Hi, we've got a new one from the big appliance maker we already supply. They want a square window cleaning robot to sell under their own name, for people in flats who can't reach the outside of their panes. It'd be 50,000 a year. They reopen the price every year, so I want a factory cost near 45 euros from the start, and nothing in it that needs a lot of hand work. We have our moulding hall, a small machine shop and the board line. Around us are die casters, sheet metal and extrusion firms, rubber and textile people, spring makers, painters and the usual catalogue suppliers.

It has to climb upright wet glass with full water at 80 mm/s or better. Their data sheet promises 2,800 Pa of suction. Keep it within 280 x 280 mm and 85 mm thick, so that it passes behind sun screens, and under 1.6 kg so that one hand can place it. It carries at least 70 ml of water, filled from their bottle with an 8 mm spout, and wets the glass ahead of itself whichever way it drives. The wiping surface must come off by hand, without tools. It has to work on framed panes, with beads as low as 4 mm, and on frameless ones, where it must stop before it loses its hold.

Power is their outside 24 V adapter, 75 W at most, with a 5.5 x 2.1 plug that screws onto an M8 x 0.75 thread. If the mains fails, the robot stays on the glass for half an hour. There's also a safety rope, and its anchor must take 200 N when the robot drops. Nobody should ever have one land on their head.

# The design

**What keeps it on the glass**

The robot weighs 1.36 kg and carries about 0.085 kg of water, 14.2 N in all; I use 14.5 N. I take friction on wet glass as 0.4 for rubber and 0.5 for a sliding cloth. There are three load cases: climbing on mains, standing still on battery, and a fall into the rope.

Wiping and driving want opposite things, so they need separate surfaces. Two spinning pads would be simple, but the soaked cloth would then have to carry the robot as well as wipe. I choose two rubber tracks. Their 67.5 x 17 mm of flat contact each spreads the load better than the line contact of wheels.

**Sharing the suction between tracks and cloth**

The obvious layout fixes the cloth to the body, but then its thickness decides who carries what. If it took half of 78 N, the tracks would grip with 0.4 x 39 = 16 N, while climbing would need 14.5 + 0.5 x 39 = 34 N. That robot slides.

So the cloth sits on a plate that floats from -1 to +2 mm on four posts, with soft springs giving 4 N. A silicone skirt on the plate seals against a well in the chassis. The well is 126 x 190 mm, or 236 cm2. At 2,800 Pa it pulls 66 N, and less the springs 62 N reaches the tracks. The suction acts on 279 cm2 altogether, 78 N, so the cloth keeps 16 N. Climbing needs 14.5 + 0.5 x 16 = 22.5 N and the belts grip with 0.4 x 62 = 25 N.

**2,800 Pa inside 85 mm**

A closed 76 mm impeller at 20,000 rpm has a tip speed of 80 m/s. I estimate 2,800 Pa after leaks and losses. The stack runs from the well's roof at 19 mm, through the bowl from 21 to 38, to the motor's end at 70 and the cover's crown at 75. A second stage with another 17 mm bowl would reach 92 mm, so one fast stage it is.

The wheel takes about 30 W, or 0.014 N m, against 0.02 N m rated. Impeller, shroud and motor lid are glass-filled nylon, and the welded wheel is trimmed for balance. The motor is a bought brushless unit with ball bearings and its own controller. The exhaust leaves between the ribs of the two grips and needs no duct.

**Tracks that stay put when the power goes**

A spur gearbox would let the tracks roll back in a power cut, so each would need a brake: 100,000 a year. The price rules that out. A single-start brass worm has a lead angle of atan(0.6/7.2) = 4.8 degrees, below the 5.7 that a friction of 0.1 gives, so it should hold by itself. Grease and the fan's vibration can lower that friction, so this has to be tested under load with the fan running; if it creeps, the worm must be thicker.

A brushed 24 V motor gives 7.6 mN m at 7,500 rpm. The worm's 35:1 and a 4:1 planetary stage make 140:1. At an estimated 33% efficiency that is 0.35 N m. The wheel moves the belt 100 mm a turn, so its pitch radius is 15.9 mm: 22 N per track, 44 N for both. The current limit leaves about four fifths of that, 0.28 N m a track or 35 N for both, against the 22.5 N needed. Speed is 7,500 / 140 / 60 x 100 = 89 mm/s. A 683 ball bearing takes the worm's thrust, about 0.28 / 4 / 0.0105 = 7 N.

The two track units are identical, one turned half round, so one set of moulds serves both. Their shells are glass-filled nylon, with the ring gear moulded in. Wheels, worm wheel and planet carrier are acetal, the planets nylon. The worm wheel's slanted teeth are hobbed on its own bore, so that they run true to it.

**Frames and bare edges**

At each corner an acetal ring rolls along the frame. Its rim reaches down to 2.4 mm above the glass, so it meets a 4 mm bead. Its bracket swings 2 mm against a spring and presses a switch.

Through each ring's hollow pin a sensor watches the glass, one ultrasonic and one photoelectric at either end of travel. They sit 112 mm from the middle and the cloth's opening ends at 90. That leaves 22 mm, or a quarter of a second at full speed, to stop before air rushes in.

**Water without a pump**

One tank with a pump and two nozzles needs hoses and valves. Two tanks, each with a wick and a piezo mesh disc facing its own direction of travel, need neither. They hold about 50 and 33 ml. The filling holes are 9 mm, for the 8 mm spout. Tubs and lids are tinted polycarbonate, welded together. Foam round each window in the deck, and a drained wall beside the small tank, keep spilt water from the boards.

**Half an hour without mains**

With the fan at 76% speed the robot draws 18.3 W. A 14.8 V, 650 mAh pack holds 9.6 Wh, which would give 31 minutes when new but only 25 once aged to 80%. So the pack has 800 mAh, or 11.8 Wh: 39 minutes when new, and 31 on 80% of it, 9.5 Wh. Suction falls to 1,620 Pa, 45 N, and friction holds 0.4 x 45 = 18 N against 14.5 N. Resistors set the fan's speed and the controller can only lower it, so a dead controller doesn't drop the robot. A gauge chip on the main board measures what the pack holds, and the robot refuses to start on less than 9.5 Wh. The charger runs for up to 3.5 hours, as 2.5 at 0.3 A would give only 750 mAh.

The rope hooks round a 4 mm stainless pin held in chassis and shell. With the supports taken at mid-boss, 20 mm apart, 200 N bends it by about 1 N m, or 160 MPa, below 304 steel's yield of about 205.

**Plastics, moulds and weight**

At 50,000 a year the housings are injection moulded, mostly in ABS with 2 mm walls, 1.4 mm ribs and 0.7 to 2 degrees of draft. Tall screw bosses stand on hollow feet, so no thick lump sinks. A die-cast aluminium chassis of the same walls would weigh 2.6 times as much. On an estimated 170 g that adds 270 g and takes the robot past 1.6 kg.

**Leads, assembly and service**

All leads meet the boards in keyed plugs, and forks hold those that pass the fan's bowl. Track units, tanks and the fan's motor with lid and wheel are built and tested as groups, then screwed into the chassis from above. The top stands on its edge while its two leads are plugged in, then closes with eight screws from below. The floating plate and its cloth go on last. For service the plate comes off first, with four screws. The cloth peels off its hook-and-loop strips.

**Check against the brief**

- Size: met by the robot alone, 251 x 248 mm over the rings and 75 mm thick. The supply socket ends 50.5 mm up, which leaves 34.5 mm of the 85 for the adapter's plug and cable. The buyer must tell us how much height these need.
- Mass: met, 1.36 kg against 1.6.
- Speed: met by calculation, 89 mm/s against 80.
- Climbing on wet glass: to be tested. The margin is only 25 N against 22.5 N, and rests on assumed friction. This is the weakest point. If the measured friction is lower, the well must take more of the suction.
- 2,800 Pa: to be tested.
- Water: met, about 83 ml brim-full against 70, with a 9 mm port. Wetting the glass ahead, with a spray toward either end: to be tested.
- Tool-free wiping surface: met.
- 4 mm beads: met, with 1.6 mm of overlap, or 1.3 with the ring's play taken up, of which the lowest 0.6 mm is rounded. Stopping at bare edges: to be tested.
- Adapter: the socket fits. The 75 W are met by calculation, to be measured. Without limits, a leaking cloth would take the fan to its full 55 W, and with 18 for the tracks, 6 for charging and 4 for the rest the robot would draw 83 W. So the charger pauses while the robot drives, and current limits hold the fan to 2.1 A, or 50 W, and the tracks to 15 W for both: 50 + 15 + 4 = 69 W. That leaves the fan a quarter more than its 40 W, and the tracks about four fifths of their 44 N, enough for the 22.5 N needed.
- Half an hour on battery: to be tested, with a new pack and an aged one. The sum gives 11.8 Wh / 18.3 W = 39 minutes with a full new pack, and 9.5 Wh / 18.3 W = 31 minutes with one aged to 80%, on an estimated draw and assumed friction. A pack that has aged further must be replaced, as the robot then refuses to start. Such cells may cost more.
- Rope, 200 N: to be tested. The pin holds by calculation, but its plastic bosses carry the same load and have yet to be worked out.
- Nobody hit by a fall: not shown. The rope only helps if it's tied, and nothing in the model senses that; such a check has to be designed.
- Cost: not costed, which has to be done before release. The worms without brakes, the twin track units and the pumpless spray serve it.
- Little hand work: not shown. Fitting the 72 screws and 16 plugs must be timed.

Two more points stay open. The rings take the cloth's corners, so about 30 mm, measured diagonally, stays unwiped in each corner of a pane; I'll ask the buyer whether that will do. The damp exhaust passes the boards, so they are varnished, which a damp test has to prove.

design.py (build123d, millimetres) builds the pieces and their assembly, and ends with product, the parts list, where each made piece names the folder of its shop programs. Its other words: bodies: what moves as one, the first standing still; joins: how the copies of a body hold; joints: a tree, each at 0 in the pose drawn; stops: copies that meet at the end of a range; couples: gears, screws, belts and cables; followers: pushed along until they touch; rolls: how it runs on the floor; springs: their two ends; cables: drawn only; order: each copy with the way it comes from, and how far; show: about six seconds of the product at work; along: threaded on before the wire is fixed; bends: pressed aside as the other moves; limbs: a latch, tab or flap that bends as part of its piece; carries: the load of its use; yearly: how many are made in a year; spec: the ratings, loads, sizes and flows of such a product; drives: what moves each axis; tools: tool points with their payload. Part 1 of 3:

FILE: design.py
"""Square window cleaning robot: a suction fan, two worm-driven tracks, a floating cloth plate and two spray tanks.

The glass is z = 0. The tracks run along y. On an upright pane the button end (+x) is uppermost.
"""
from functools import cache
from math import acos, atan, copysign, cos, degrees, pi, radians, sin, tan

from build123d import *


# ---- Moulding and fastening
WALL, RIB, GAP = 2, 1.4, 0.15
DRAFT, LEAN = 1, 0.7  # degrees: on walls, and on ribs, bosses and bores
BOSS_D, PILOT, CLEAR = 6, 2.3, 3.2  # for thread-forming screws of 2.9
SMALL_BOSS_D, SMALL_PILOT, SMALL_CLEAR = 4.6, 1.75, 2.4  # for those of 2.2
HARD_PILOT, SMALL_HARD_PILOT = 2.5, 1.9  # in glass-filled nylon and in PC, which crack sooner
RIDGE_W, RIDGE_H, SHEAR = 0.5, 0.3, 0.3  # ultrasonic welds: the ridge that melts, and a shear joint's interference on the diameter
BOARD_T = 1.6
CORNERS = [(1, 1), (-1, 1), (-1, -1), (1, -1)]

# ---- Body
BODY_X, BODY_Y, BODY_R, BODY_DRAFT, EDGE_R = 249, 244, 15, 2, 4
SKIRT_T, LIP_T, LIP_H = 2.2, 1, 2  # lap joint between shell and chassis
BASE_Z, SEAM_Z, DECK_Z, TOP_Z = 12, 20, 45, 75  # heights under the crown
FLOOR_Z = BASE_Z + WALL
HATCH, HARNESS_BAY = (216, 88), (68, 59)  # opening in the deck under the cover, and its bay over the main board's plugs
SHELL_SCREWS = [*[(sx * 116.9, sy * 46) for sx, sy in CORNERS], (74, 112), (-74, 112), (-77, -104), (38, -112)]
TETHER_AT, TETHER_PIN, TETHER_W = (118.6, 72), (4, 28), 20  # a steel pin in a window at the upper end takes the tether
TETHER_BEND_R = 10.6  # a curved wall, 8 clear of the pin, leads the rope round it and out again
TOWER_Z, TOWER_D, TOWER_BORE = 33, 9, 6.3
JACK_AT, JACK_D, NUT_AF, NUT_H = (-78.5, -90), 8, 10, 2  # M8 x 0.75 barrel for a screw-locked 5.5 x 2.1 plug

# ---- Raised cover. An outline is its waist (x, y), its corner's centre and radius, and the slope into the corner
FOOT = ([(0, 66), (33, 66.3), (50, 67.4), (65, 70), (80, 74.4), (95, 80)], (113.4, 76), 10, 21)
SHOULDER = ([(0, 38.5), (33, 40.7), (50, 44.6), (65, 51.4), (80, 60.5), (95, 70)], (111.5, 69.5), 8, 26)
FOOT_LAND, SHOULDER_Z, CREASE_R = 1, 76, 2.5
CROWN = [(0, 75), (40, 74.8), (64, 74.2), (80, 73), (97, 69), (111, 63.5), (126, 55)]  # x, z along the middle
CAMBER = 4  # how far the crown falls at 100 to either side
COVER_SCREWS = [(sx * 104, sy * 66) for sx, sy in CORNERS]
SPEAKER_X, SOUND_D, SOUND_PITCH, SOUND_COLUMNS = 90.5, 1.2, (2.4, 3.2), (4, 3, 4)
SPEAKER_D, SPEAKER_T, SPEAKER_Z = 20, 4, 63.5

# ---- Grips, as for the one toward +y. Half outlines, from the middle of the back
GRIP_OUTLINE = [(0, 39.6), (18, 40.6), (33, 43.2), (42, 45.8), (45.5, 47.7), (47.6, 51.2), (48.8, 55), (47.5, 57.7), (43, 60.7), (38, 63.1), (30, 63.5), (15, 63.1), (0, 63)]
SCOOP_Z, SCOOP_BLEND = (49.6, 77), 14  # the floor runs into the ends by this radius
SCOOP_BACK = ([(0, 47.3), (60, 52.5)], [(0, 39.8), (60, 52.3)])  # just under the floor, and just over the top
SCOOP_SECTIONS = [(37, 9, 62), (44, 18, 54), (51, 27.5, 40), (60, 35.5, 29), (72, 41, 25)]  # y, half the floor's width, slope of the ends
DISH_SHIFT = (0, -1.35, -1.8)  # from the scoop to the dish's back
VENT_AT, VENT_R, VENT_PITCH, VENT_W, VENTS, VENT_TOP = (10, 72.5), 19.2, 3.4, 1.4, 5, 69.5
RIBS_PROUD = 1.2  # the ribs between the vents stand out, and give wet fingers a ledge
VENT_BARS, VENT_BAR_PITCH, VENT_BAR = 5, 10, (1, 2.8)  # behind the ribs: thickness and depth
GRIP_SCREWS = [(-43, 53), (43, 53)]

# ---- Button
BUTTON_X, BEZEL_D, BUTTON_D = 49.5, 22, 16.6
BUTTON_TOP = 74.8
BEZEL_FLANGE_Z, ARM_T, ANCHOR_T, KEY_BOARD_Z = (70.4, 71.6), 1, 2.2, 62
KEY_SCREWS = [(BUTTON_X + 19.5, 8), (BUTTON_X + 19.5, -8), (BUTTON_X - 17, 0)]
KEY_BOARD = (28, 76, -19, 19)  # x from, to, y from, to
KEY_Z = KEY_BOARD_Z + BOARD_T
KEY_W, KEY_BODY_H, KEY_H, KEY_TRAVEL = 6, 3.5, 4.3, 0.3  # tact switch 6 x 6 x 4.3

# ---- Tanks
LONG_WINDOW_AT, LONG_WINDOW = (7.5, 94.3), (108, 20)
SMALL_WINDOW = [(63, -69.4, 2.5), (106, -84.5, 1.5), (106, -101.3, 4), (63, -101.3, 4)]  # x, y, corner radius
PLUG_L, PLUG_W, PLUG_T, PLUG_TAB, DIMPLE_D = 29, 15, 1.5, (11, 10), 7.4  # the tab: its far end from the port, and its width
PORT_D, PORT_FROM_END, ANCHOR_D, ANCHOR_X = 9, 6, 3.6, -16
PORT_L, PLUG_SQUEEZE, BARB, BREATHER_D = 3, 0.25, 0.6, 0.5
TANK_T, TANK_Z, TANK_KNEE_Z, TANK_RIM_Z = 1.8, 21.5, 38, 40.2
DECK_GASKET_W, DECK_GASKET_T = 3, 1.5  # foam round each tank's window keeps spilt water out of the body
WICK_D, WICK_GRIP, WICK_PEG = 6, 0.2, (2.5, 6.5)  # a wick feeds each mesh from the tank's lowest corner
NOZZLE_ANGLE, NOZZLE_Y = 130, 107  # the atomiser's face to the tank's floor
NOZZLE_Z = (TANK_Z + TANK_KNEE_Z) / 2
TANKS = {  # side: +1 sprays toward +y. x from, to, the back wall's distance from the middle, outlet's x, fill port, lugs
    "long": dict(side=1, x=(-51, 66), back=81, outlet=-32, port=(46, 94.3), lugs=[(-55.5, 103), (70.5, 92)]),
    "small": dict(side=-1, x=(50, 109.5), back=67, outlet=69, port=(90.5, -92.3), lugs=[(45.5, -103), (74, -64.5)]),
}
DISC_D, DISC_T, CORD, CORD_SQUEEZED = 16, 0.7, 1.5, 1.2  # mesh disc between two O-rings
SEAT_D, SEAT_FLOOR, SEAT_H, FEED_W, RETAINER_T, RETAINER_SCREW_X = 20, 1, 5.5, 11, 1.7, 12.5
OUTLET_W, OUTLET_TOP = 22, 31.5  # spray window in the side
HORN_D, HORN_L, HORN_Y, HORN_Z = 17.6, 24, 121, 12.6  # the retainer's horn ends in that window, at this y and z, so that drips fall outside
DRIP_X, DRIP_END, DRIP_TOP = 28.3, (47.5, -77), 32  # a wall beside the small tank turns a leak away from the boards, to a drain

# ---- Corner units, as for the one toward +x, +y
RING_AT, RING_D, RING_Z = (113.5, 112), 24, (5.3, 11.7)
RING_FOOT = 2.4  # its rim reaches down round the keeper, and meets a low glazing bead
PIVOT_AT, PIVOT_D, PIVOT_TOP, BUMP = (86, 112), 6, 19.4, 2
PIN_D, SENSOR_D, SENSOR_H, KEEPER_D, KEEPER_Z, STUB_D = 11.4, 8, 10, 15, (2, 5), 10.4
SOUNDER_Z, SOUND_WAY_D = 25, 6.4  # an ultrasonic sensor stands back from the glass by more than its blind zone
KEEPER_BORE = 7.1  # wider than the sound way's mouth, so that only the glass gives an echo
BRACKET_Z, PAD_Y = (14.15, 19.2), 104.5
BUFFER_X, BUFFER_Z, BUFFER_D, BUFFER_L, BUFFER_WIRE = 119.4, 16.6, 4.6, 11, 0.35
SWITCH_X, SWITCH, SWITCH_FREE, PLUNGER_L = 109.3, (6, 7, 5.6), 0.2, 2.1  # body across, along, high; gap to the pad
SWITCH_Y, SWITCH_TRAVEL = PAD_Y - SWITCH_FREE - PLUNGER_L, 2  # it trips at 0.5, and the bracket presses it 1.5
SWING = degrees(BUMP / (RING_AT[0] - PIVOT_AT[0]))

# ---- Floating plate and suction well
CLOTH_T, PLATE_X, PLATE_Y, PLATE_RIM_Z = 4, 244, 240, 10
FLOAT = (-1, 2)
PLATE_TOP = CLOTH_T + WALL
OPENING = (104, 180, 10)  # in the cloth; with the pressure that falls off across the cloth, the suction acts on 279 cm2
WELL, WELL_FOOT, ROOF_Z = (126, 190, 20), 9, 17  # the suction on its 236 cm2 loads the tracks, the rest the cloth
ROOF_TOP = ROOF_Z + WALL
COLLAR_IN, COLLAR_T, COLLAR_Z, SEAL_T = 2.6, 1.5, 13.6, 1  # the collar stands so far inside the well
LIP_TIP_Z, LIP_PRESS, LIP_WALL = 11, 0.6, 0.7  # the seal's skirt hangs toward the outside air, which presses it on
ROOF_RIBS, BEAM_Y = ((-24, 24), (-74, -50, -24, 24, 50, 74)), (61, 79)  # under the roof: at x, at y; beams from the well to the rim
INTAKE_D, INTAKE_PITCH = 3.6, 7
POSTS = [(sx * 95, sy * 95) for sx, sy in CORNERS]
POST_D, POST_END, CUP_Z, CUP_BORE, SPRING_D, SPRING_WIRE, SPRING_TOP = 6, 6.5, (7.5, 9.5), 10.2, 10, 0.5, 18.5
TAPES, TAPE = [(sx * 44, sy * 107) for sx, sy in CORNERS], (80, 16)
SIDE_TAPES, SIDE_TAPE = [(s * 58.3, 0) for s in (1, -1)], (10, 170)  # these hold the strips that seal beside the tracks
TAPE_T, TAPE_BACK = 1.2, 0.7  # a closed pair with its adhesive; how far the plate is raised behind it
NOTCH, GEAR_NOTCH = (85, 56.5), (65, 15.5)  # round the tracks and their gear cases: from x, half width

# ---- Fan
BOWL_D, BOWL_Z, LID_Z, INLET_D = 88, 21, 38, 28
FAN_SCREWS = [(49 * cos(radians(a)), 49 * sin(radians(a))) for a in (45, 135, 225, 315)]
GASKET = (42, 56, 3)  # bore, outside, free thickness
IMPELLER_D, EYE_D, SHROUD_T, SHROUD_Z, BACK_Z, BLADES = 76, 32, 1.2, (23.8, 27, 29.7), (33.5, 35), 9
EYE_GAP = 0.5  # round the inlet's lip
GATE_RING, TRIM_RING, RINGS_PROUD = (6.4, 8.4), (26, 28), 1.2  # on the wheel's back, r from, to: one takes the gates, one is trimmed to balance it
FAN_MOTOR_D, FAN_MOTOR_L, FAN_SHAFT_D, FAN_FLAT, FAN_PILOT_D, FAN_PCD, HUB_Z = 42, 28, 4, 1.5, 13, 25, 27
FAN_NUT_H, FAN_COLLAR_D = 5, 6.5
FAN_MOTOR_SCREWS = [((FAN_PCD / 2) * cos(radians(a)), (FAN_PCD / 2) * sin(radians(a))) for a in (0, 120, 240)]

# ---- Track unit. Its own x runs to the idler, y up from the glass, z outward along the drive wheel's axis
TRACK_X, AXLE_Z, WHEELBASE = 99, 18, 67.5
BELT_W, BELT_PITCH, WHEEL_TEETH, WHEEL_D, BELT_TOOTH, TREAD = 17, 5, 20, 31, 1.2, 0.8  # teeth as T5
FLANGE_D, FLANGE_T, WHEEL_HALF, WHEEL_BORE = 33.6, 1.2, 8.8, 24.4
AXLE_D, AXLE_PLAY, AXLE_END, SQUARE = 3, 0.2, 13.5, 6.4
BELT_CORD_W, BELT_CORD_T = 15, 0.8  # the tension member lies on the pitch line
WHEEL_WEB, WHEEL_CROWN = 1.6, 0.5  # the wheels' teeth are drafted from the middle, in degrees, which centres the belt
DRIVE_AXLE_L, IDLER_AXLE_D, IDLER_AXLE_L, TAKE_UP = 45, 6, 20, 0.6  # the idler's axle is clamped in slots, so far either way
CASE_HALF, ARCH_R = 10.6, 19  # the arch stands closer to the belt than a tooth is high
CASE_OUT = CASE_HALF + WALL
CASE_SCREWS = [(WHEELBASE / 2 + s * 8.75, 6) for s in (-1, 1)]
LUG_Y, LUG_W = (4, 6.5), 8
END_LUGS, SIDE_LUGS = [(-25.8, -7), (WHEELBASE + 25.8, -7)], [(WHEELBASE / 2 + s * 18, 16.8) for s in (-1, 1)]  # x, z
MODULE, BACKLASH = 0.6, 0.1
SUN_TEETH, PLANET_TEETH, WORM_WHEEL_TEETH, PLANETS = 12, 12, 35, 3
RING_TEETH = SUN_TEETH + 2 * PLANET_TEETH
STAGE = 1 + RING_TEETH / SUN_TEETH  # 4:1, and 140:1 with the worm
PLANET_R, PLANET_PIN_D, PLANET_STUD_D = MODULE * (SUN_TEETH + PLANET_TEETH) / 2, 2.9, 2.2
GATE_WELL_DEPTH, HUB_GATE_R, HUB_WELL_D, PLANET_WELL_D = 0.5, 4.1, 3.6, 5  # on a running face the gate's vestige lies in a well
CARRIER_D, CARRIER_Z, JOURNAL_D, PLANET_Z, SPACER_Z = 19.2, (-15, -12.8), 9.2, (-20.15, -15.15), (-21.5, -20.3)
GEAR_CASE_R, RING_END, SPLIT_Z, GEAR_COVER_Z, WORM_WHEEL_W = 13.7, -21, -26, -32.6, 5
WORM_D, WORM_HALF, WORM_END, WORM_HUB_D, WORM_JOURNAL_D = 7.2, 6, 10, 5.4, 3
LEAD_ANGLE = degrees(atan(MODULE / WORM_D))  # 4.8 degrees: the worm locks itself
WORM_RUN_OUT, WORM_SHOULDER, WORM_NECK_D, WORM_BORE_END, WORM_PLAY = 6.7, 8, 4.2, 0.5, 0.03
BEARING_D, BEARING_W, BEARING_RING_D = 7, 3, 4.3  # ball bearing 683 takes the worm's thrust both ways
WORM_TIP, JOURNAL_PRESS = WORM_SHOULDER + BEARING_W + 0.3, 0.005  # the bearing's seat is k5
SET_SCREW_D, SET_SCREW_L, SET_SCREW_AT, SHAFT_FLAT = 1.6, 2, 8.2, 0.75
WORM_Y = (MODULE * WORM_WHEEL_TEETH + WORM_D) / 2
MOTOR_X, MOTOR_D, MOTOR_L, MOTOR_BOSS_D, MOTOR_SHAFT_D, MOTOR_BOX_END = 14, 24.4, 30.8, 6.4, 2, 56  # frame size 370
SADDLES, HOOD_EAR_T, WORM_PHASE = (21, 38), 2.5, -90
MOTOR_KEY, MOTOR_LEAD_X = (3, 1.2), MOTOR_X + MOTOR_L + 4.3  # a tooth in each of the can's two vents takes its torque: width, depth
HOOD_SCREWS = [(-18.3, WORM_Y), (5, 24.2), (MOTOR_BOX_END + 3, 22)]

# ---- Battery and boards
BATTERY, BATTERY_AT, PAD = (104, 29, 15), (0, 62), (70, 20, 3)
PAD_SQUEEZED = 2
BATTERY_Z = ROOF_TOP + PAD_SQUEEZED
MAIN_BOARD, MAIN_Z = (-71, 26, -117, -49), 22  # x from, to, y from, to
MAIN_SCREWS = [(x, y) for x in (MAIN_BOARD[0] + 4, MAIN_BOARD[1] - 4) for y in (MAIN_BOARD[2] + 4, MAIN_BOARD[3] - 4)]
PORT_AT, CHIMNEY_D, GAUGE_Z, GAUGE_BOARD = (36, -60), 13, 26, (28.5, 48.5, -75, -45)
CLIP_AT, CLIP_GAP, CLIP_TOP = (52.8, 26), 9, 35  # forks that hold the leads beside the fan
GAUGE_SCREWS = [(PORT_AT[0], PORT_AT[1] + s * 11) for s in (-1, 1)]
SOCKET_SIZES = {"PH": (2, 3.9, 4.5, 6, 8), "XH": (2.5, 4.9, 5.75, 7, 9.8)}  # JST: pitch, length beyond the pins, width, height, height when mated
SOCKETS = {  # what it serves: board, series, pins, x, y, angle. On one board, only plugs with the same pin-out are alike
    "supply": ("main", "XH", 5, -62, -94.5, 90),
    "battery": ("main", "XH", 3, -21, -55, 0),
    "fan": ("main", "XH", 4, -7, -55, 0),
    "right motor": ("main", "PH", 6, 21, -66, 90),
    "left motor": ("main", "PH", 6, -35.5, -55, 0),
    "corner 1": ("main", "PH", 5, 21, -82, 90),
    "corner 2": ("main", "PH", 5, -51.5, -55, 0),
    "corner 3": ("main", "PH", 5, -62, -80, 90),
    "corner 4": ("main", "PH", 5, 21, -98, 90),
    "panel": ("main", "PH", 7, 9, -55, 0),
    "gauge": ("main", "PH", 4, 13, -68, 90),
    "long spray": ("main", "PH", 2, -62, -66, 90),
    "small spray": ("main", "PH", 2, 11, -112, 0),
    "panel end": ("key", "PH", 7, 40, -13, 0),
    "speaker": ("key", "PH", 2, 61, 0, 90),
    "gauge end": ("gauge", "PH", 4, 45, -60, 90),
}


# ======== Features that many pieces share
SUB = Mode.SUBTRACT


def at_z(z):
    return Plane.XY.offset(z)


def extrude_drafted(part, amount, angle=DRAFT, mode=Mode.ADD):
    """Extrudes the part's last sketch, and drafts the sides so that it narrows as it goes."""
    plane = part.pending_face_planes[0]
    neutral = Plane(plane.origin, z_dir=plane.z_dir * copysign(1, amount))
    prisms = extrude(amount=amount, mode=Mode.PRIVATE).solids()
    add([s.draft([f for f in s.faces() if abs(f.normal_at().dot(plane.z_dir)) < 0.5], neutral, angle) for s in prisms], mode=mode)


def rounds(places, d, z0, z1, angle=0, mode=Mode.ADD):
    """Bosses or holes along z, d across at z0; with an angle they narrow toward z1."""
    height, way = abs(z1 - z0), (0, 0, copysign(1, z1 - z0))
    far = d / 2 - height * tan(radians(angle))
    planes = [Plane((x, y, z0), x_dir=(0.8, 0.6, 0), z_dir=way) for x, y in places]
    add([Solid.make_cone(d / 2, far, height, p) if angle else Solid.make_cylinder(d / 2, height, p) for p in planes], mode=mode)


def screw_bosses(places, root, tip, depth, d=BOSS_D, pilot=PILOT):
    """Drafted bosses from root to tip, each with a pilot hole and a lead-in."""
    into = copysign(1, root - tip)
    rounds(places, d, tip, root, -LEAN)
    rounds(places, pilot, tip, tip + into * depth, LEAN, SUB)
    rounds(places, pilot + 0.6, tip, tip + into * 0.4, 45, SUB)


def span(x0, x1, y0, y1, r=0, mode=Mode.ADD):
    """A rectangle in the current sketch, by its edges."""
    with Locations(((x0 + x1) / 2, (y0 + y1) / 2)):
        if r:
            RectangleRounded(abs(x1 - x0), abs(y1 - y0), r, mode=mode)
        else:
            Rectangle(abs(x1 - x0), abs(y1 - y0), mode=mode)


def along_x(d, x0, x1, y, z, mode=Mode.ADD):
    add(Solid.make_cylinder(d / 2, x1 - x0, Plane((x0, y, z), x_dir=(0, 0.6, 0.8), z_dir=(1, 0, 0))), mode=mode)


def turned(profile, mode=Mode.ADD):
    """Revolves a closed profile of (r, z) about z."""
    with BuildSketch(Plane.XZ) as section:
        Polygon(*profile, align=None)
    revolve(section.sketch, Axis.Z, mode=mode)


def polar(r, angle):
    return r * cos(radians(angle)), r * sin(radians(angle))


def both_ways(half):
    """Points from -x to +x, from those of the right half, which start on the middle."""
    return [(-x, y) for x, y in half[:0:-1]] + list(half)


# ======== Skin
def hourglass(outline, z, inset=0):
    """The cover's outline at height z."""
    waist, (cx, cy), r, slope = outline
    r -= inset
    dx, dy = polar(r, 90 + slope)
    points = both_ways([(x, y - 1.2 * inset) for x, y in waist] + [(cx + dx, cy + dy)])
    with BuildSketch(at_z(z)) as plan:
        with BuildLine():
            Spline(points, tangents=[polar(1, -slope), polar(1, slope)])
            for s, tip in ((-1, points[0]), (1, points[-1])):
                ThreePointArc(tip, (s * (cx + r * 0.6), cy + r * 0.8), (s * (cx + r), cy))
            mirror(about=Plane.XZ)
            for s in (-1, 1):
                Line((s * (cx + r), -cy), (s * (cx + r), cy))
        make_face()
    return plan.sketch


@cache
def cover_body(inset=0):
    """The raised cover as one solid; with an inset, the room under it."""
    with BuildPart() as crown:
        for y, drop in ((-100, CAMBER), (0, 0), (100, CAMBER)):
            with BuildSketch(Plane.XZ.offset(y)):
                with BuildLine():
                    ridge = Spline(both_ways([(x, z - drop - inset * (1 + (x / 300) ** 2)) for x, z in CROWN]))
                    Polyline(ridge @ 0, ((ridge @ 0).X, 0), ((ridge @ 1).X, 0), ridge @ 1)
                make_face()
        loft()
    with BuildPart() as body:
        loft([hourglass(FOOT, DECK_Z - bool(inset), inset), hourglass(FOOT, DECK_Z + FOOT_LAND, inset), hourglass(SHOULDER, SHOULDER_Z, inset)], ruled=True)
        add(crown.part, mode=Mode.INTERSECT)
        fillet(body.faces().sort_by(Axis.Z)[-1].edges(), CREASE_R - inset / 2)
    return body.part


def grip_window(grow=0):
    """What a grip fills of the cover; it narrows downward."""
    with BuildPart() as window:
        for z, out in ((DECK_Z - 1, grow - 0.3), (SHOULDER_Z, grow + 0.25)):
            with BuildSketch(at_z(z)):
                with BuildLine():
                    Spline([(x + out * x / 44, y + out * (y - 52) / 11) for x, y in GRIP_OUTLINE], tangents=[(1, 0), (-1, 0)])
                    mirror(about=Plane.YZ)
                make_face()
        loft(ruled=True)
    return window.part


@cache
def scoop():
    """The room for the fingers in a grip."""
    floor, top = SCOOP_Z
    with BuildPart() as trough:
        for y, half, slope in SCOOP_SECTIONS:
            flare, low = (top - floor) / tan(radians(slope)), floor - (y - SCOOP_BACK[0][0][1]) * tan(radians(LEAN))
            with BuildSketch(Plane.XZ.offset(-y)) as section:
                Polygon((-half, low), (half, low), (half + flare, top), (-half - flare, top), align=None)
                fillet(section.vertices().group_by(Axis.Y)[0], SCOOP_BLEND)
        loft()
    with BuildPart() as room:
        for z, back in zip((floor - 1, top + 1), SCOOP_BACK):
            with BuildSketch(at_z(z)):
                with BuildLine():
                    arc = ThreePointArc(both_ways(back))
                    Polyline(arc @ 0, (-BODY_X, BODY_Y), (BODY_X, BODY_Y), arc @ 1)
                make_face()
        loft(ruled=True)
        add(trough.part, mode=Mode.INTERSECT)
    return room.part


def make_grip():
    with BuildPart() as bars:
        with BuildSketch(at_z(SCOOP_Z[0])), Locations((0, 45)), GridLocations(VENT_BAR_PITCH, 0, VENT_BARS, 1):
            Rectangle(VENT_BAR[0], 20)
        extrude_drafted(bars, VENT_TOP + 1 - SCOOP_Z[0], -LEAN)
        add(Pos(0, -VENT_BAR[1]) * Pos(DISH_SHIFT) * scoop(), mode=Mode.INTERSECT)
        add(grip_window(-GAP), mode=Mode.INTERSECT)
        add(Pos(0, -0.9) * scoop(), mode=SUB)
    with BuildPart() as ribs:
        with BuildSketch(Plane.XZ.offset(-36)):
            with Locations((0, VENT_AT[1])):
                SlotCenterToCenter(2 * VENT_AT[0], 2 * VENT_R)
            span(-40, 40, VENT_TOP - 0.3, 100, mode=SUB)
        extrude(amount=-16)
        add(Pos(0, RIBS_PROUD, -0.1) * scoop(), mode=SUB)
    with BuildPart() as grip:
        add(grip_window())
        add(Pos(DISH_SHIFT) * scoop(), mode=Mode.INTERSECT)
        screw_bosses(GRIP_SCREWS, TOP_Z, DECK_Z, 10.5)
        add(cover_body(), mode=Mode.INTERSECT)
        add(scoop() - ribs.part, mode=SUB)
        with BuildSketch(Plane.XZ.offset(-36)):  # the fan's exhaust leaves between the ribs
            for k in range(VENTS):
                with Locations((0, VENT_AT[1])):
                    SlotCenterToCenter(2 * VENT_AT[0], 2 * (VENT_R - k * VENT_PITCH) + VENT_W)
                    SlotCenterToCenter(2 * VENT_AT[0], 2 * (VENT_R - k * VENT_PITCH) - VENT_W, mode=SUB)
            span(-40, 40, VENT_TOP, 100, mode=SUB)
        extrude(amount=-14, mode=SUB)
        add(bars.part)
    return grip.part


def sound_holes():
    dx, dy = SOUND_PITCH
    return [(SPEAKER_X + (i - 1) * dx, (k - (n - 1) / 2) * dy) for i, n in enumerate(SOUND_COLUMNS) for k in range(n)]


def make_cover():
    with BuildPart() as inside:  # bosses and seats
        screw_bosses(COVER_SCREWS, TOP_Z, DECK_Z, 17.5)
        screw_bosses(KEY_SCREWS[:2], TOP_Z, KEY_Z + ANCHOR_T, 6.3, SMALL_BOSS_D, SMALL_PILOT)
        screw_bosses(KEY_SCREWS[2:], TOP_Z, KEY_Z, 8.5, SMALL_BOSS_D, SMALL_PILOT)
        rounds([(BUTTON_X, 0)], BEZEL_D + 3, BEZEL_FLANGE_Z[1], TOP_Z)
        rounds([(SPEAKER_X, 0)], SPEAKER_D + 2.8, SPEAKER_Z - 3, TOP_Z, -DRAFT)
        rounds([(SPEAKER_X, 0)], SPEAKER_D + 0.2, SPEAKER_Z - 3, SPEAKER_Z, mode=SUB)
        rounds([(SPEAKER_X, 0)], SPEAKER_D - 1.2, SPEAKER_Z, TOP_Z, DRAFT, SUB)
    with BuildPart() as cover:
        add(cover_body())
        add(cover_body(WALL) - inside.part, mode=SUB)
        for turn in (0, 180):
            add(Rot(0, 0, turn) * grip_window(GAP), mode=SUB)
        rounds([(BUTTON_X, 0)], BEZEL_D + 0.2, SPEAKER_Z, TOP_Z + 1, mode=SUB)
        rounds(sound_holes(), SOUND_D, SPEAKER_Z, TOP_Z, mode=SUB)
    return cover.part


def window(tank, grow=0):
    """The part of a tank that shows through the deck."""
    with BuildSketch() as plan:
        if tank == "long":
            with Locations(LONG_WINDOW_AT):
                SlotOverall(*LONG_WINDOW)
        else:
            Polygon(*[corner[:2] for corner in SMALL_WINDOW], align=None)
            if grow < 0:
                offset(amount=grow, kind=Kind.INTERSECTION)
            for x, y, r in SMALL_WINDOW:
                fillet(plan.vertices().sort_by_distance((x, y))[0], max(r + min(grow, 0), 0.6))
        if grow > 0 or grow and tank == "long":
            offset(amount=grow)
    return plan.sketch


def body_plan(inset=0):
    RectangleRounded(BODY_X - 2 * inset, BODY_Y - 2 * inset, BODY_R - inset)


def grip_screws():
    return [(s * x, s * y) for s in (1, -1) for x, y in GRIP_SCREWS]


def side_window(width, reach):
    """An arch in the shell's side, as for a side at y = 0 that faces +y."""
    with BuildPart() as window:
        with BuildSketch(Plane.XZ.offset(3)) as arch:
            with Locations((0, SEAM_Z - 1)):
                Trapezoid(width + 0.2, OUTLET_TOP - SEAM_Z + 1, 85, align=(Align.CENTER, Align.MIN))
            fillet(arch.vertices().group_by(Axis.Y)[-1], 6)
        extrude(amount=-3 - reach)
    return window.part


def side_windows(reach):
    """Those that the tanks spray through, and the tether's."""
    spray = [Pos(tank["outlet"], tank["side"] * BODY_Y / 2) * Rot(0, 0, 90 - 90 * tank["side"]) * side_window(OUTLET_W, reach) for tank in TANKS.values()]
    return [*spray, Pos(BODY_X / 2, TETHER_AT[1]) * Rot(0, 0, -90) * side_window(TETHER_W, reach)]


def tether_wall():
    """The wall round the tether's pin, from one side of its window to the other."""
    x, y = TETHER_AT
    with BuildSketch() as plan:
        with Locations((x + TETHER_W / 2, y)):
            SlotCenterToCenter(TETHER_W, 2 * (TETHER_BEND_R + 1))
            SlotCenterToCenter(TETHER_W, 2 * TETHER_BEND_R, mode=SUB)
        span(x - TETHER_W, BODY_X / 2 - 1, y - TETHER_W, y + TETHER_W, mode=Mode.INTERSECT)
    return plan.sketch


def make_shell():
    under = DECK_Z - WALL
    with BuildPart() as room:
        with BuildSketch(at_z(SEAM_Z)):
            body_plan(SKIRT_T)
        extrude_drafted(room, under - SEAM_Z, BODY_DRAFT)
        fillet(room.edges().group_by(Axis.Z)[-1], EDGE_R - WALL)
        with BuildSketch(at_z(SEAM_Z)):
            body_plan(SKIRT_T - LIP_T - 0.1)
        extrude(amount=LIP_H + 0.2)
        with BuildSketch(at_z(SEAM_Z + 0.2)):
            add(tether_wall())
        extrude_drafted(room, DECK_Z - SEAM_Z, -0.5, SUB)
    with BuildPart() as shell:
        with BuildSketch(at_z(SEAM_Z)):
            body_plan()
        extrude_drafted(shell, DECK_Z - SEAM_Z, BODY_DRAFT)
        fillet(shell.edges().group_by(Axis.Z)[-1], EDGE_R)
        extrude(hourglass(FOOT, DECK_Z), EDGE_R, dir=(0, 0, -1))  # under the cover's ends the side runs straight up
        add(room.part, mode=SUB)
        # Bosses, sockets for the cover's and the grips' bosses, and ribs that hold the battery down
        screw_bosses(SHELL_SCREWS, under + 0.5, TOWER_Z, under - TOWER_Z)
        rounds(COVER_SCREWS + grip_screws(), BOSS_D + 2.6, DECK_Z, DECK_Z + 1.5)
        rounds(COVER_SCREWS + grip_screws(), BOSS_D + 0.3, DECK_Z, DECK_Z + 1.5, -10, SUB)
        rounds(COVER_SCREWS + grip_screws(), CLEAR, under, DECK_Z, mode=SUB)
        with BuildSketch(at_z(under)):
            with Locations(BATTERY_AT), GridLocations(12, 0, 6, 1):
                Rectangle(RIB, PAD[1] + 2)
        extrude_drafted(shell, BATTERY_Z + BATTERY[2] + PAD_SQUEEZED - under, LEAN)
        with BuildSketch(at_z(under - 0.1)):
            RectangleRounded(*HATCH, 10)
            span(-HARNESS_BAY[0] / 2, HARNESS_BAY[0] / 2, -HARNESS_BAY[1], 0, 5)
            add([window(tank, GAP) for tank in TANKS])
            with Locations(JACK_AT):  # a D-hole keeps the jack from turning
                Circle(JACK_D / 2 + 0.1)
            span(JACK_AT[0] + JACK_D / 2 - 0.4, JACK_AT[0] + JACK_D, JACK_AT[1] - 4, JACK_AT[1] + 4, mode=SUB)
        extrude(amount=WALL + 0.2, mode=SUB)
        add(side_windows(4), mode=SUB)
        rounds([TETHER_AT], TETHER_PIN[0] + 4, OUTLET_TOP + 0.5, under + 0.5, -LEAN)
        rounds([TETHER_AT], TETHER_PIN[0] + 0.45, OUTLET_TOP + 0.5, under, LEAN, SUB)
        rounds([TETHER_AT], TETHER_PIN[0] + 1.4, OUTLET_TOP + 0.5, OUTLET_TOP + 1.1, 45, SUB)
    return shell.part


def make_button_ring():
    inner, outer, (low, high) = BUTTON_D / 2 + 0.4, BEZEL_D / 2, BEZEL_FLANGE_Z
    with BuildPart() as ring:
        turned([(inner + 0.1, low), (outer + 1.5, low), (outer + 1.5, high), (outer + 0.05, high), (outer, BUTTON_TOP), (inner, BUTTON_TOP)])
        chamfer(ring.edges().group_by(Axis.Z)[-1], 0.4)
    return ring.part


def make_button():
    foot, arms = KEY_Z + ANCHOR_T - ARM_T, KEY_SCREWS[:2]
    with BuildPart() as button:
        rounds([(BUTTON_X, 0)], BUTTON_D, BUTTON_TOP, foot, -LEAN)
        fillet(button.edges().group_by(Axis.Z)[-1], 0.8)
        rounds([(BUTTON_X, 0)], BUTTON_D - 2.6, foot, BUTTON_TOP - 1.6, LEAN, SUB)
        rounds([(BUTTON_X, 0)], 2.8, KEY_Z + KEY_H, BUTTON_TOP - 1, -DRAFT)
        with BuildSketch(at_z(foot)):  # two flexible arms
            for x, y in arms:
                s = copysign(1, y)
                Polygon(*[(BUTTON_X + 3, s * 6.6), (x, s * 6.6), (x, s * 9), (BUTTON_X + 1, s * 9), (BUTTON_X + 1, s * 7.2)][::int(s)], align=None)
        extrude(amount=ARM_T)
        with BuildSketch(at_z(KEY_Z)):
            with Locations((arms[0][0], 0)):
                SlotCenterToCenter(2 * arms[0][1], 5.4, rotation=90)
        extrude(amount=ANCHOR_T)
        rounds(arms, SMALL_CLEAR, KEY_Z, KEY_Z + ANCHOR_T, mode=SUB)
    return button.part


# ======== Tanks and spray
def nozzle_plane(name):
    """The atomiser's face of a tank; z is the way of the spray."""
    tank, slope = TANKS[name], radians(180 - NOZZLE_ANGLE)
    s = tank["side"]
    return Plane((tank["outlet"], s * NOZZLE_Y, NOZZLE_Z), x_dir=(s, 0, 0), z_dir=(0, s * sin(slope), -cos(slope)))


def tank_plan(name, inset=0):
    tank = TANKS[name]
    (x0, x1), s, back = tank["x"], tank["side"], tank["back"]
    front = NOZZLE_Y + (TANK_KNEE_Z - NOZZLE_Z) / tan(radians(180 - NOZZLE_ANGLE))
    slant = [(x0 + 17, back), (x1, back + 15)] if name == "small" else [(x1, back)]
    with BuildSketch() as plan:
        Polygon(*[(x, s * y) for x, y in [(x0, back), *slant, (x1, front), (x0, front)]][::s], align=None)
        fillet(plan.vertices(), 4.5)
        if inset:
            offset(amount=-inset)
    return plan.sketch


def tub_body(name, inset=0):
    """The tub as one solid; with an inset, the room in it."""
    with BuildPart() as body:
        with BuildSketch(at_z(TANK_KNEE_Z)):
            add(tank_plan(name, inset))
        extrude_drafted(body, TANK_Z + inset - TANK_KNEE_Z)
        extrude(body.faces().sort_by(Axis.Z)[-1], TANK_RIM_Z - TANK_KNEE_Z + bool(inset))
        split(bisect_by=nozzle_plane(name).offset(-inset), keep=Keep.BOTTOM)
    return body.part


def make_atomiser_seat():
    screws = [(s * RETAINER_SCREW_X, 0) for s in (-1, 1)]
    with BuildPart() as seat:
        with BuildSketch():
            Circle(SEAT_D / 2)
            SlotCenterToCenter(2 * RETAINER_SCREW_X, SMALL_BOSS_D + 0.4)
        extrude_drafted(seat, SEAT_H, LEAN)
        with BuildSketch():  # a square spigot locates it for welding
            RectangleRounded(FEED_W - 0.2, FEED_W - 0.2, 1.5)
        extrude(amount=-1.2)
        ridge = SEAT_D / 2 - 1.4
        turned([(ridge - RIDGE_W / 2, 0), (ridge - 0.05, -RIDGE_H), (ridge + 0.05, -RIDGE_H), (ridge + RIDGE_W / 2, 0)])
        rounds([(0, 0)], DISC_D + 0.3, SEAT_FLOOR, SEAT_H, -LEAN, SUB)
        rounds([(0, 0)], WICK_D - WICK_GRIP, -1.2, SEAT_FLOOR, mode=SUB)
        rounds(screws, SMALL_HARD_PILOT, SEAT_H, 0, LEAN, SUB)
        with BuildSketch(at_z(SEAT_FLOOR)):  # way out for the disc's leads
            span(-1.4, 1.4, 0, SEAT_D)
        extrude_drafted(seat, SEAT_H, -DRAFT, SUB)
    return seat.part


def wick_end(name):
    """In the corner of the floor that lies lowest on the pane, whether the robot runs across or climbs."""
    tank = TANKS[name]
    return Vector(tank["x"][0] + TANK_T + 1.6, tank["side"] * (tank["back"] + TANK_T + WICK_D / 2 + 0.15), TANK_Z + TANK_T + WICK_D / 2)


def wick(name):
    """Its tip is pressed against the back of the mesh."""
    face, end, along = nozzle_plane(name), wick_end(name), Vector(-1, 0, 0)
    tip, mouth = (face.origin + face.z_dir * z for z in (SEAT_FLOOR + CORD_SQUEEZED + 0.1, -TANK_T))
    with BuildPart() as cord:
        with BuildLine():
            Line(tip, mouth)
            Bezier(mouth, mouth - face.z_dir * 9, end - along * 17, end - along * 7)
            Line(end - along * 7, end)
        with BuildSketch(Plane(tip, z_dir=-face.z_dir)):
            Circle(WICK_D / 2)
        sweep()
    return cord.part


def make_tub(name):
    tank, face = TANKS[name], nozzle_plane(name)
    with BuildPart() as tub:
        add(tub_body(name))
        with BuildSketch(at_z(TANK_KNEE_Z)):
            for x, y in tank["lugs"]:
                with Locations((x, y)):
                    Circle(3.6)
                    toward = (0, 7 * tank["side"]) if tank["x"][0] < x < tank["x"][1] else (copysign(7, tank["x"][0] - x), 0)
                with Locations((x + toward[0], y + toward[1])):
                    Rectangle(14, 7.2, rotation=90 * bool(toward[1]))
        extrude(amount=-WALL)
        add(tub_body(name, TANK_T), mode=SUB)
        end, floor = wick_end(name), TANK_Z + TANK_T  # a peg wedges the wick's end against the back wall
        rounds([(end.X + 4.5, end.Y + tank["side"] * (WICK_D + WICK_PEG[0] - 3 * WICK_GRIP) / 2)], WICK_PEG[0], floor - 0.2, floor + WICK_PEG[1], DRAFT)
        rounds(tank["lugs"], CLEAR, TANK_KNEE_Z - WALL, TANK_KNEE_Z, mode=SUB)
        with BuildSketch(face):
            RectangleRounded(FEED_W, FEED_W, 0.8)
        extrude(amount=-TANK_T, mode=SUB)
    return tub.part


def make_tank_lid(name):
    port, top = TANKS[name]["port"], TANK_RIM_Z + TANK_T
    anchor = (port[0] + ANCHOR_X, port[1])
    with BuildPart() as lid:
        with BuildSketch(at_z(TANK_RIM_Z)):
            add(tank_plan(name))
        extrude(amount=TANK_T)
        with BuildSketch(at_z(TANK_RIM_Z)):  # a tongue locates it for welding
            add(tank_plan(name, TANK_T + 0.1))
            add(tank_plan(name, TANK_T + 1.4), mode=SUB)
        extrude(amount=-1.2)
        with BuildSketch(at_z(TANK_RIM_Z)):  # the ridge that melts
            add(tank_plan(name, (TANK_T - RIDGE_W) / 2))
            add(tank_plan(name, (TANK_T + RIDGE_W) / 2), mode=SUB)
        extrude_drafted(lid, -RIDGE_H, 35)
        with BuildSketch(at_z(top)):
            add(window(name))
        extrude(amount=DECK_Z - top)
        chamfer(lid.edges().group_by(Axis.Z)[-1], 0.3)
        with BuildSketch(at_z(TANK_RIM_Z)):
            add(window(name, -TANK_T))
        extrude(amount=DECK_Z - TANK_T - TANK_RIM_Z, mode=SUB)
        for at, d in ((port, PORT_D), (anchor, ANCHOR_D)):
            rounds([at], d + 2.6, DECK_Z - 1, DECK_Z - PORT_L)
            rounds([at], d, TANK_RIM_Z, DECK_Z, mode=SUB)
            rounds([at], d + 0.8, DECK_Z, DECK_Z - 0.5, 45, SUB)
    return lid.part


def make_long_tub():
    return make_tub("long")


def make_small_tub():
    return make_tub("small")


def make_long_lid():
    return make_tank_lid("long")


def make_small_lid():
    return make_tank_lid("small")


def deck_gasket(name):
    with BuildPart() as gasket:
        with BuildSketch():
            add(window(name, GAP + DECK_GASKET_W))
            add(window(name, GAP), mode=SUB)
        extrude(amount=DECK_GASKET_T)
    return gasket.part


def make_long_gasket():
    return deck_gasket("long")


def make_small_gasket():
    return deck_gasket("small")


def make_fill_plug():
    with BuildPart() as plug:
        with BuildSketch() as flap:
            with Locations((PORT_FROM_END - PLUG_L / 2, 0)):
                SlotOverall(PLUG_L, PLUG_W)
            with Locations((PLUG_TAB[0] - PLUG_TAB[1], 0)):
                SlotOverall(2 * PLUG_TAB[1], PLUG_TAB[1])
            fillet([v for v in flap.vertices() if abs(abs(v.Y) - PLUG_TAB[1] / 2) < 0.01 and v.X < PORT_FROM_END - 1], 2)
        extrude(amount=PLUG_T)
        fillet(plug.edges().group_by(Axis.Z)[-1], 0.5)
        rounds([(0, 0)], DIMPLE_D, PLUG_T, PLUG_T - 0.5, 45, SUB)
        for x, d in ((0, PORT_D), (ANCHOR_X, ANCHOR_D)):  # stopper and anchor seal in their holes and latch behind them
            rounds([(x, 0)], d + 2 * PLUG_SQUEEZE, 0, -PORT_L - 0.2)
            rounds([(x, 0)], d + 2 * BARB, -PORT_L - 0.2, -PORT_L - 1.9, 30)
        rounds([(0, 0)], PORT_D - 3, -PORT_L - 1.9, -0.2, DRAFT, SUB)
        rounds([(0, 0)], BREATHER_D, -0.2, PLUG_T, mode=SUB)  # lets air in as the water goes
    return plug.part


def make_retainer():
    seat, top = SEAT_FLOOR + 2 * CORD_SQUEEZED + DISC_T, SEAT_H + RETAINER_T
    with BuildPart() as retainer:
        with BuildSketch(at_z(SEAT_H)):
            Circle(SEAT_D / 2)
            SlotCenterToCenter(2 * RETAINER_SCREW_X, SMALL_BOSS_D + 0.6)
        extrude(amount=RETAINER_T)
        rounds([(0, 0)], DISC_D + 0.1, seat, SEAT_H)
        rounds([(0, 0)], HORN_D, top, HORN_L, LEAN)
        mouth = DISC_D - 3
        turned([(0, seat), (DISC_D / 2 - 2.25, seat), (mouth / 2, top), (mouth / 2 + 0.9, HORN_L), (0, HORN_L)], SUB)
        for end in (Plane((0, HORN_Y, 0), z_dir=(0, 1, 0)), Plane((0, 0, HORN_Z), z_dir=(0, 0, -1))):
            split(bisect_by=Plane(Location(nozzle_plane("long")).inverse() * Location(end)), keep=Keep.BOTTOM)
        rounds([(s * RETAINER_SCREW_X, 0) for s in (-1, 1)], SMALL_CLEAR, SEAT_H, top, mode=SUB)
    return retainer.part


# ======== Corner units; only the rings show
def make_corner_ring():
    outer, inner, (low, high) = RING_D / 2, PIN_D / 2 + 0.15, RING_Z
    with BuildPart() as ring:
        turned([(inner, low), (outer - 1.8, low), (outer - 1.7, RING_FOOT), (outer - 0.1, RING_FOOT), (outer, high), (outer - 1.7, high), (outer - 1.8, low + 1.8),
                (inner + 1.7, low + 1.8), (inner + 1.6, high), (inner + 0.06, high)])
        fillet(ring.edges().group_by(Axis.Z)[0].sort_by(SortBy.LENGTH)[-1], 0.6)
    return ring.part


def bracket_blank():
    """What both brackets share: arm, pad and the ring's pin."""
    low, high = BRACKET_Z
    pad = (SWITCH_X - 3.5, BUFFER_X + 1.9)
    with BuildPart() as bracket:
        with BuildSketch(at_z(low)):
            span(PIVOT_AT[0], RING_AT[0], PIVOT_AT[1] - 3.5, PIVOT_AT[1] + 3.5)
            Polygon((pad[0], PAD_Y + 1), (pad[1], PAD_Y + 1), (RING_AT[0] + 4, RING_AT[1]), (pad[0], RING_AT[1]), align=None)
        extrude(amount=WALL)
        with BuildSketch(at_z(low)):  # the pad that meets spring and switch, and a rib along the arm
            span(*pad, PAD_Y, PAD_Y + 1.5)
            span(RING_AT[0] - 3, RING_AT[0] + 3, PAD_Y + 1, PAD_Y + 4)
            span(PIVOT_AT[0], RING_AT[0], PIVOT_AT[1] - RIB / 2, PIVOT_AT[1] + RIB / 2)
        extrude_drafted(bracket, high - low, LEAN)
        with BuildSketch(at_z(BUFFER_Z - 1)):  # a tongue in the spring
            span(BUFFER_X - 1.3, BUFFER_X + 1.3, PAD_Y - 3.5, PAD_Y + 0.5)
        extrude(amount=2)
        rounds([PIVOT_AT], PIVOT_D + 3.8, low, high, LEAN)
        rounds([RING_AT], PIN_D, low, high, LEAN)
        rounds([RING_AT], PIN_D, low, KEEPER_Z[1], LEAN)
        rounds([RING_AT], STUB_D, KEEPER_Z[1], KEEPER_Z[0] + 1)
        rounds([PIVOT_AT], PIVOT_D + 0.1, high, low, -LEAN, SUB)
    return bracket.part


def make_corner_bracket():
    """Its ultrasonic sensor sits on a tower, and sounds down the hollow pin."""
    top = SOUNDER_Z + SENSOR_H / 2
    with BuildPart() as bracket:
        add(bracket_blank())
        rounds([RING_AT], PIN_D - 0.2, BRACKET_Z[1], top, LEAN)
        rounds([RING_AT], SOUND_WAY_D, SOUNDER_Z, KEEPER_Z[0] + 1, -LEAN, SUB)
        rounds([RING_AT], SENSOR_D + 0.1, SOUNDER_Z, top, -LEAN, SUB)
    return bracket.part


def make_mirrored_bracket():
    """Its photoelectric sensor sits at the foot of the pin."""
    with BuildPart() as bracket:
        add(bracket_blank())
        rounds([RING_AT], SENSOR_D + 0.1, KEEPER_Z[0] + 1, BRACKET_Z[1], -LEAN, SUB)
        mirror(about=Plane.YZ, mode=Mode.REPLACE)
    return bracket.part


def make_ring_keeper():
    (low, high), outer, bore = KEEPER_Z, KEEPER_D / 2, STUB_D / 2 + 0.05
    with BuildPart() as keeper:
        turned([(KEEPER_BORE / 2 + 0.3, low), (outer - 1.2, low), (outer, low + 1.2), (outer, high), (bore + 0.3, high), (bore, high - 0.3), (bore, low + 1), (KEEPER_BORE / 2, low + 1)])
    return keeper.part


# ======== Chassis
def well_plan(inset=0, mode=Mode.ADD):
    RectangleRounded(WELL[0] - 2 * inset, WELL[1] - 2 * inset, WELL[2] - inset, mode=mode)


def track_lugs():
    """Where the lugs of both track units lie on the chassis."""
    return [(s * (TRACK_X + z), s * (x - WHEELBASE / 2)) for s in (1, -1) for x, z in END_LUGS + SIDE_LUGS]


def tank_lugs():
    return [lug for tank in TANKS.values() for lug in tank["lugs"]]


def at_corners(x, y):
    return [(sx * x, sy * y) for sx, sy in CORNERS]

def make_chassis():
    lip, fan_top, tank_top, chimney_top = SEAM_Z + LIP_H, LID_Z - WALL, TANK_KNEE_Z - WALL, GAUGE_Z - PAD_SQUEEZED
    with BuildPart() as chassis:
        # Tray and lip
        with BuildSketch(at_z(SEAM_Z)):
            body_plan()
        extrude_drafted(chassis, BASE_Z - SEAM_Z, BODY_DRAFT)
        fillet(chassis.edges().group_by(Axis.Z)[0], 1.5)
        with BuildSketch(at_z(SEAM_Z)):
            body_plan(SKIRT_T - LIP_T)
        extrude(amount=LIP_H)
        with BuildSketch(at_z(lip)):
            body_plan(SKIRT_T)
        extrude_drafted(chassis, FLOOR_Z - lip, mode=SUB)
        # The suction well: a deep frame, with beams that lead its load to the tracks and the rim
        with BuildSketch(at_z(FLOOR_Z)):
            well_plan(-WALL)
        extrude_drafted(chassis, ROOF_TOP - FLOOR_Z)
        chamfer(chassis.faces().filter_by(Plane.XY).filter_by_position(Axis.Z, ROOF_TOP, ROOF_TOP)[0].edges(), 1.2)
        with BuildSketch(at_z(BASE_Z)):
            well_plan(-WALL)
            for y in BEAM_Y:
                with GridLocations(0, 2 * y, 1, 2):
                    Rectangle(PLATE_X - 8, RIB)
        extrude_drafted(chassis, WELL_FOOT - BASE_Z)
        with BuildSketch(at_z(FLOOR_Z)):
            for y in BEAM_Y:
                with GridLocations(0, 2 * y, 1, 2):
                    Rectangle(BODY_X - 3, RIB + 0.1)
        extrude_drafted(chassis, ROOF_TOP - FLOOR_Z, LEAN)
        with BuildSketch(at_z(FLOOR_Z)), Locations((-12, 0), (20, 0)):
            Rectangle(RIB + 0.1, BODY_Y - 3)
        extrude_drafted(chassis, ROOF_TOP - FLOOR_Z, LEAN)
        # Battery cradle
        with BuildSketch(at_z(FLOOR_Z)):
            with Locations(BATTERY_AT):
                Rectangle(BATTERY[0] + 3.6, BATTERY[1] + 3.6)
                Rectangle(BATTERY[0] + 0.4, BATTERY[1] + 0.4, mode=SUB)
                Rectangle(BATTERY[0] - 30, BATTERY[1] + 9, mode=SUB)
                Rectangle(BATTERY[0] + 9, BATTERY[1] - 16, mode=SUB)
        extrude_drafted(chassis, BATTERY_Z + 7 - FLOOR_Z, LEAN)
        # The drip wall
        with BuildSketch(at_z(DRIP_TOP)):
            with BuildLine():
                FilletPolyline((DRIP_X, 1.5 - BODY_Y / 2), (DRIP_X, DRIP_END[1] - 6), DRIP_END, radius=4)
            trace(line_width=1.1)
            span(DRIP_X - 2, DRIP_X + 2, -BODY_Y / 2, SKIRT_T + 0.7 - BODY_Y / 2, mode=SUB)
        extrude_drafted(chassis, FLOOR_Z - DRIP_TOP, -LEAN)
        with BuildSketch(at_z(FLOOR_Z)):
            span(DRIP_X - 0.75, DRIP_X + 0.75, 1.5 - BODY_Y / 2, 4 - BODY_Y / 2)
        extrude_drafted(chassis, lip - 0.3 - FLOOR_Z, LEAN)
        # Forks for the leads
        with BuildSketch(at_z(FLOOR_Z)), Locations(*at_corners(*CLIP_AT)), GridLocations(CLIP_GAP + WALL, 0, 2, 1):
            Rectangle(WALL, 5)
        extrude_drafted(chassis, CLIP_TOP - FLOOR_Z, LEAN)
        # At each corner a pocket for the switch and a cradle for the buffer spring
        with BuildSketch(at_z(FLOOR_Z)):
            for sx, sy in CORNERS:
                half, back, seat = SWITCH[0] / 2 + 0.1, SWITCH_Y - SWITCH[1] - 0.1, PAD_Y - BUFFER_L
                span(sx * (SWITCH_X - half - 1.2), sx * (SWITCH_X + half + 1.2), sy * (back - 1.2), sy * (SWITCH_Y - 0.5))
                span(sx * (SWITCH_X - half), sx * (SWITCH_X + half), sy * back, sy * SWITCH_Y, mode=SUB)
        extrude(amount=2.6)
        with BuildSketch(at_z(FLOOR_Z)):
            for sx, sy in CORNERS:
                side = BUFFER_X - BUFFER_D / 2 - 0.4
                span(sx * (side - 1.2), sx * (BODY_X / 2 - 1.5), sy * (seat - 1.5), sy * seat)
                span(sx * (side - 1.2), sx * side, sy * (seat - 1), sy * (seat + 6))
        extrude_drafted(chassis, SEAM_Z - 0.5 - FLOOR_Z, LEAN)
        # Towers for the shell's screws, the plate's springs and the pressure port
        rounds(SHELL_SCREWS, TOWER_D, TOWER_Z, FLOOR_Z, -LEAN)
        with BuildSketch(at_z(FLOOR_Z)):
            for x, y in SHELL_SCREWS[:4]:
                span(x, copysign(BODY_X / 2 - 1.5, x), y - 2.6, y + 2.6)
        extrude_drafted(chassis, lip - 0.3 - FLOOR_Z, LEAN)
        rounds(POSTS, SPRING_D + 4.4, SPRING_TOP + WALL, FLOOR_Z, -DRAFT)
        rounds([PORT_AT], CHIMNEY_D, chimney_top, ROOF_TOP, -DRAFT)
        rounds([(0, 0)], GASKET[0] - 0.4, ROOF_TOP, ROOF_TOP + 1)
        # Tall bosses stand on hollow feet
        rounds(FAN_SCREWS, BOSS_D + 1.6, fan_top - 11, ROOF_TOP, -DRAFT)
        rounds(tank_lugs(), BOSS_D + 1.6, tank_top - 9, FLOOR_Z, -DRAFT)
        screw_bosses(FAN_SCREWS, fan_top - 11, fan_top, 10.5)
        screw_bosses(tank_lugs(), tank_top - 9, tank_top, 8.5)
        screw_bosses(track_lugs(), FLOOR_Z, AXLE_Z + LUG_Y[0], 8)
        screw_bosses(at_corners(*PIVOT_AT), FLOOR_Z, PIVOT_TOP, PIVOT_TOP - BASE_Z, PIVOT_D - 0.1)
        screw_bosses(GAUGE_SCREWS, ROOF_TOP, GAUGE_Z, 7, SMALL_BOSS_D, SMALL_PILOT)
        # Hollowed from below
        with BuildSketch(at_z(WELL_FOOT)):
            well_plan()
        extrude_drafted(chassis, ROOF_Z - WELL_FOOT, LEAN, SUB)
        with BuildSketch(at_z(WELL_FOOT)):  # lead-in for the seal
            well_plan(-0.5)
        extrude_drafted(chassis, 0.6, 45, SUB)
        with BuildSketch(at_z(ROOF_Z)):  # ribs under the roof stop short of the seal
            room = 2 * (COLLAR_IN + COLLAR_T + SEAL_T + 0.9)
            with Locations(*[(x, 0) for x in ROOF_RIBS[0]]):
                Rectangle(RIB, WELL[1] - room)
            with Locations(*[(0, y) for y in ROOF_RIBS[1]]):
                Rectangle(WELL[0] - room, RIB)
        extrude_drafted(chassis, WELL_FOOT + 1 - ROOF_Z, LEAN)
        rounds([p for p in MAIN_SCREWS if abs(p[0]) < WELL[0] / 2 and abs(p[1]) < WELL[1] / 2], SMALL_BOSS_D, ROOF_Z, ROOF_Z - 1.8)
        screw_bosses(MAIN_SCREWS[:3], FLOOR_Z, MAIN_Z, 8, SMALL_BOSS_D, SMALL_PILOT)
        screw_bosses(MAIN_SCREWS[3:], ROOF_TOP, MAIN_Z, 5.6, SMALL_BOSS_D, SMALL_PILOT)
        rounds(SHELL_SCREWS, TOWER_BORE, TOWER_Z - WALL, BASE_Z, -LEAN, SUB)
        rounds(SHELL_SCREWS, CLEAR, TOWER_Z - WALL, TOWER_Z, mode=SUB)
        rounds(POSTS, SPRING_D + 0.8, SPRING_TOP, BASE_Z, -DRAFT, SUB)
        screw_bosses(POSTS, SPRING_TOP, POST_END, SPRING_TOP - POST_END, POST_D - 0.1)
        rounds(FAN_SCREWS, 4, fan_top - 12.5, ROOF_Z, -DRAFT, SUB)
        rounds(tank_lugs(), 4, tank_top - 10.5, BASE_Z, -DRAFT, SUB)
        rounds([PORT_AT], CHIMNEY_D - 3.6, chimney_top - 1.8, ROOF_Z, -DRAFT, SUB)
        rounds([PORT_AT], 3, chimney_top - 1.8, chimney_top, mode=SUB)
        rounds([(0, 0)], GASKET[0] - 3, ROOF_Z, ROOF_TOP + 1, mode=SUB)
        # Windows for tracks and gear cases, slots for the rings' pins, and the drain
        with BuildSketch(at_z(BASE_Z)):
            span(DRIP_X + 1, DRIP_X + 4.2, SKIRT_T + 0.3 - BODY_Y / 2, SKIRT_T + 5 - BODY_Y / 2, 1)
            for s in (1, -1):
                span(s * (TRACK_X - CASE_OUT - 0.3), s * (TRACK_X + CASE_OUT + 0.3), -WHEELBASE / 2 - ARCH_R - WALL - 0.3, WHEELBASE / 2 + ARCH_R + WALL + 0.3)
                span(s * (TRACK_X + GEAR_COVER_Z - 0.4), s * TRACK_X, s * (-WHEELBASE / 2 - GEAR_CASE_R), s * (-WHEELBASE / 2 + GEAR_CASE_R))
            with Locations(*at_corners(RING_AT[0], RING_AT[1] - BUMP / 2)):
                SlotOverall(PIN_D + BUMP, PIN_D + 0.4, rotation=90)
        extrude(amount=WALL, mode=SUB)
        with BuildSketch(at_z(SEAM_Z)):  # the lip stops at the tether's window; a boss takes the pin's foot
            span(BODY_X / 2 - 4, BODY_X, TETHER_AT[1] - TETHER_BEND_R - 1.4, TETHER_AT[1] + TETHER_BEND_R + 1.4)
        extrude(amount=LIP_H, mode=SUB)
        with BuildSketch(at_z(SEAM_Z - 0.1)):
            add(tether_wall())
        extrude_drafted(chassis, FLOOR_Z - SEAM_Z, -LEAN)
        rounds([TETHER_AT], TETHER_PIN[0] + 4.4, SEAM_Z, FLOOR_Z, -LEAN)
        rounds([TETHER_AT], TETHER_PIN[0] + 0.25, SEAM_Z, FLOOR_Z, LEAN, SUB)
        rounds([TETHER_AT], TETHER_PIN[0] + 1.2, SEAM_Z, SEAM_Z - 0.5, 45, SUB)
        with BuildSketch(at_z(lip)):  # spray windows
            for tank in TANKS.values():
                span(tank["outlet"] - OUTLET_W / 2, tank["outlet"] + OUTLET_W / 2, tank["side"] * (NOZZLE_Y + 4.3), tank["side"] * BODY_Y, 3)
        extrude_drafted(chassis, BASE_Z - lip, mode=SUB)
    return chassis.part


# ======== Floating plate
@cache
def plate_plan(inset=0):
    with BuildSketch() as plan:
        Rectangle(PLATE_X, PLATE_Y)
        for s in (1, -1):
            span(s * NOTCH[0], s * BODY_X, -NOTCH[1], NOTCH[1], mode=SUB)
            span(s * GEAR_NOTCH[0], s * BODY_X, s * (-WHEELBASE / 2 - GEAR_NOTCH[1]), s * (-WHEELBASE / 2 + GEAR_NOTCH[1]), mode=SUB)
        with Locations(*at_corners(RING_AT[0], RING_AT[1] - BUMP / 2)):
            Circle(RING_D / 2 + BUMP / 2 + 0.6, mode=SUB)
        fillet(plan.vertices(), 3)
        if inset:
            offset(amount=-inset)
    return plan.sketch


def intake_holes():
    """Rings of holes inside the collar and the cloth's opening."""
    half_x, half_y, r = (v - COLLAR_IN - COLLAR_T - INTAKE_D for v in (OPENING[0] / 2, WELL[1] / 2, WELL[2]))
    rings = [polar(k * INTAKE_PITCH, 360 * i / (6 * k)) for k in range(1, 11) for i in range(6 * k)]
    beyond = lambda x, y: (max(abs(x) - half_x + r, 0) ** 2 + max(abs(y) - half_y + r, 0) ** 2) ** 0.5
    return [(0, 0)] + [p for p in rings if beyond(*p) <= r]
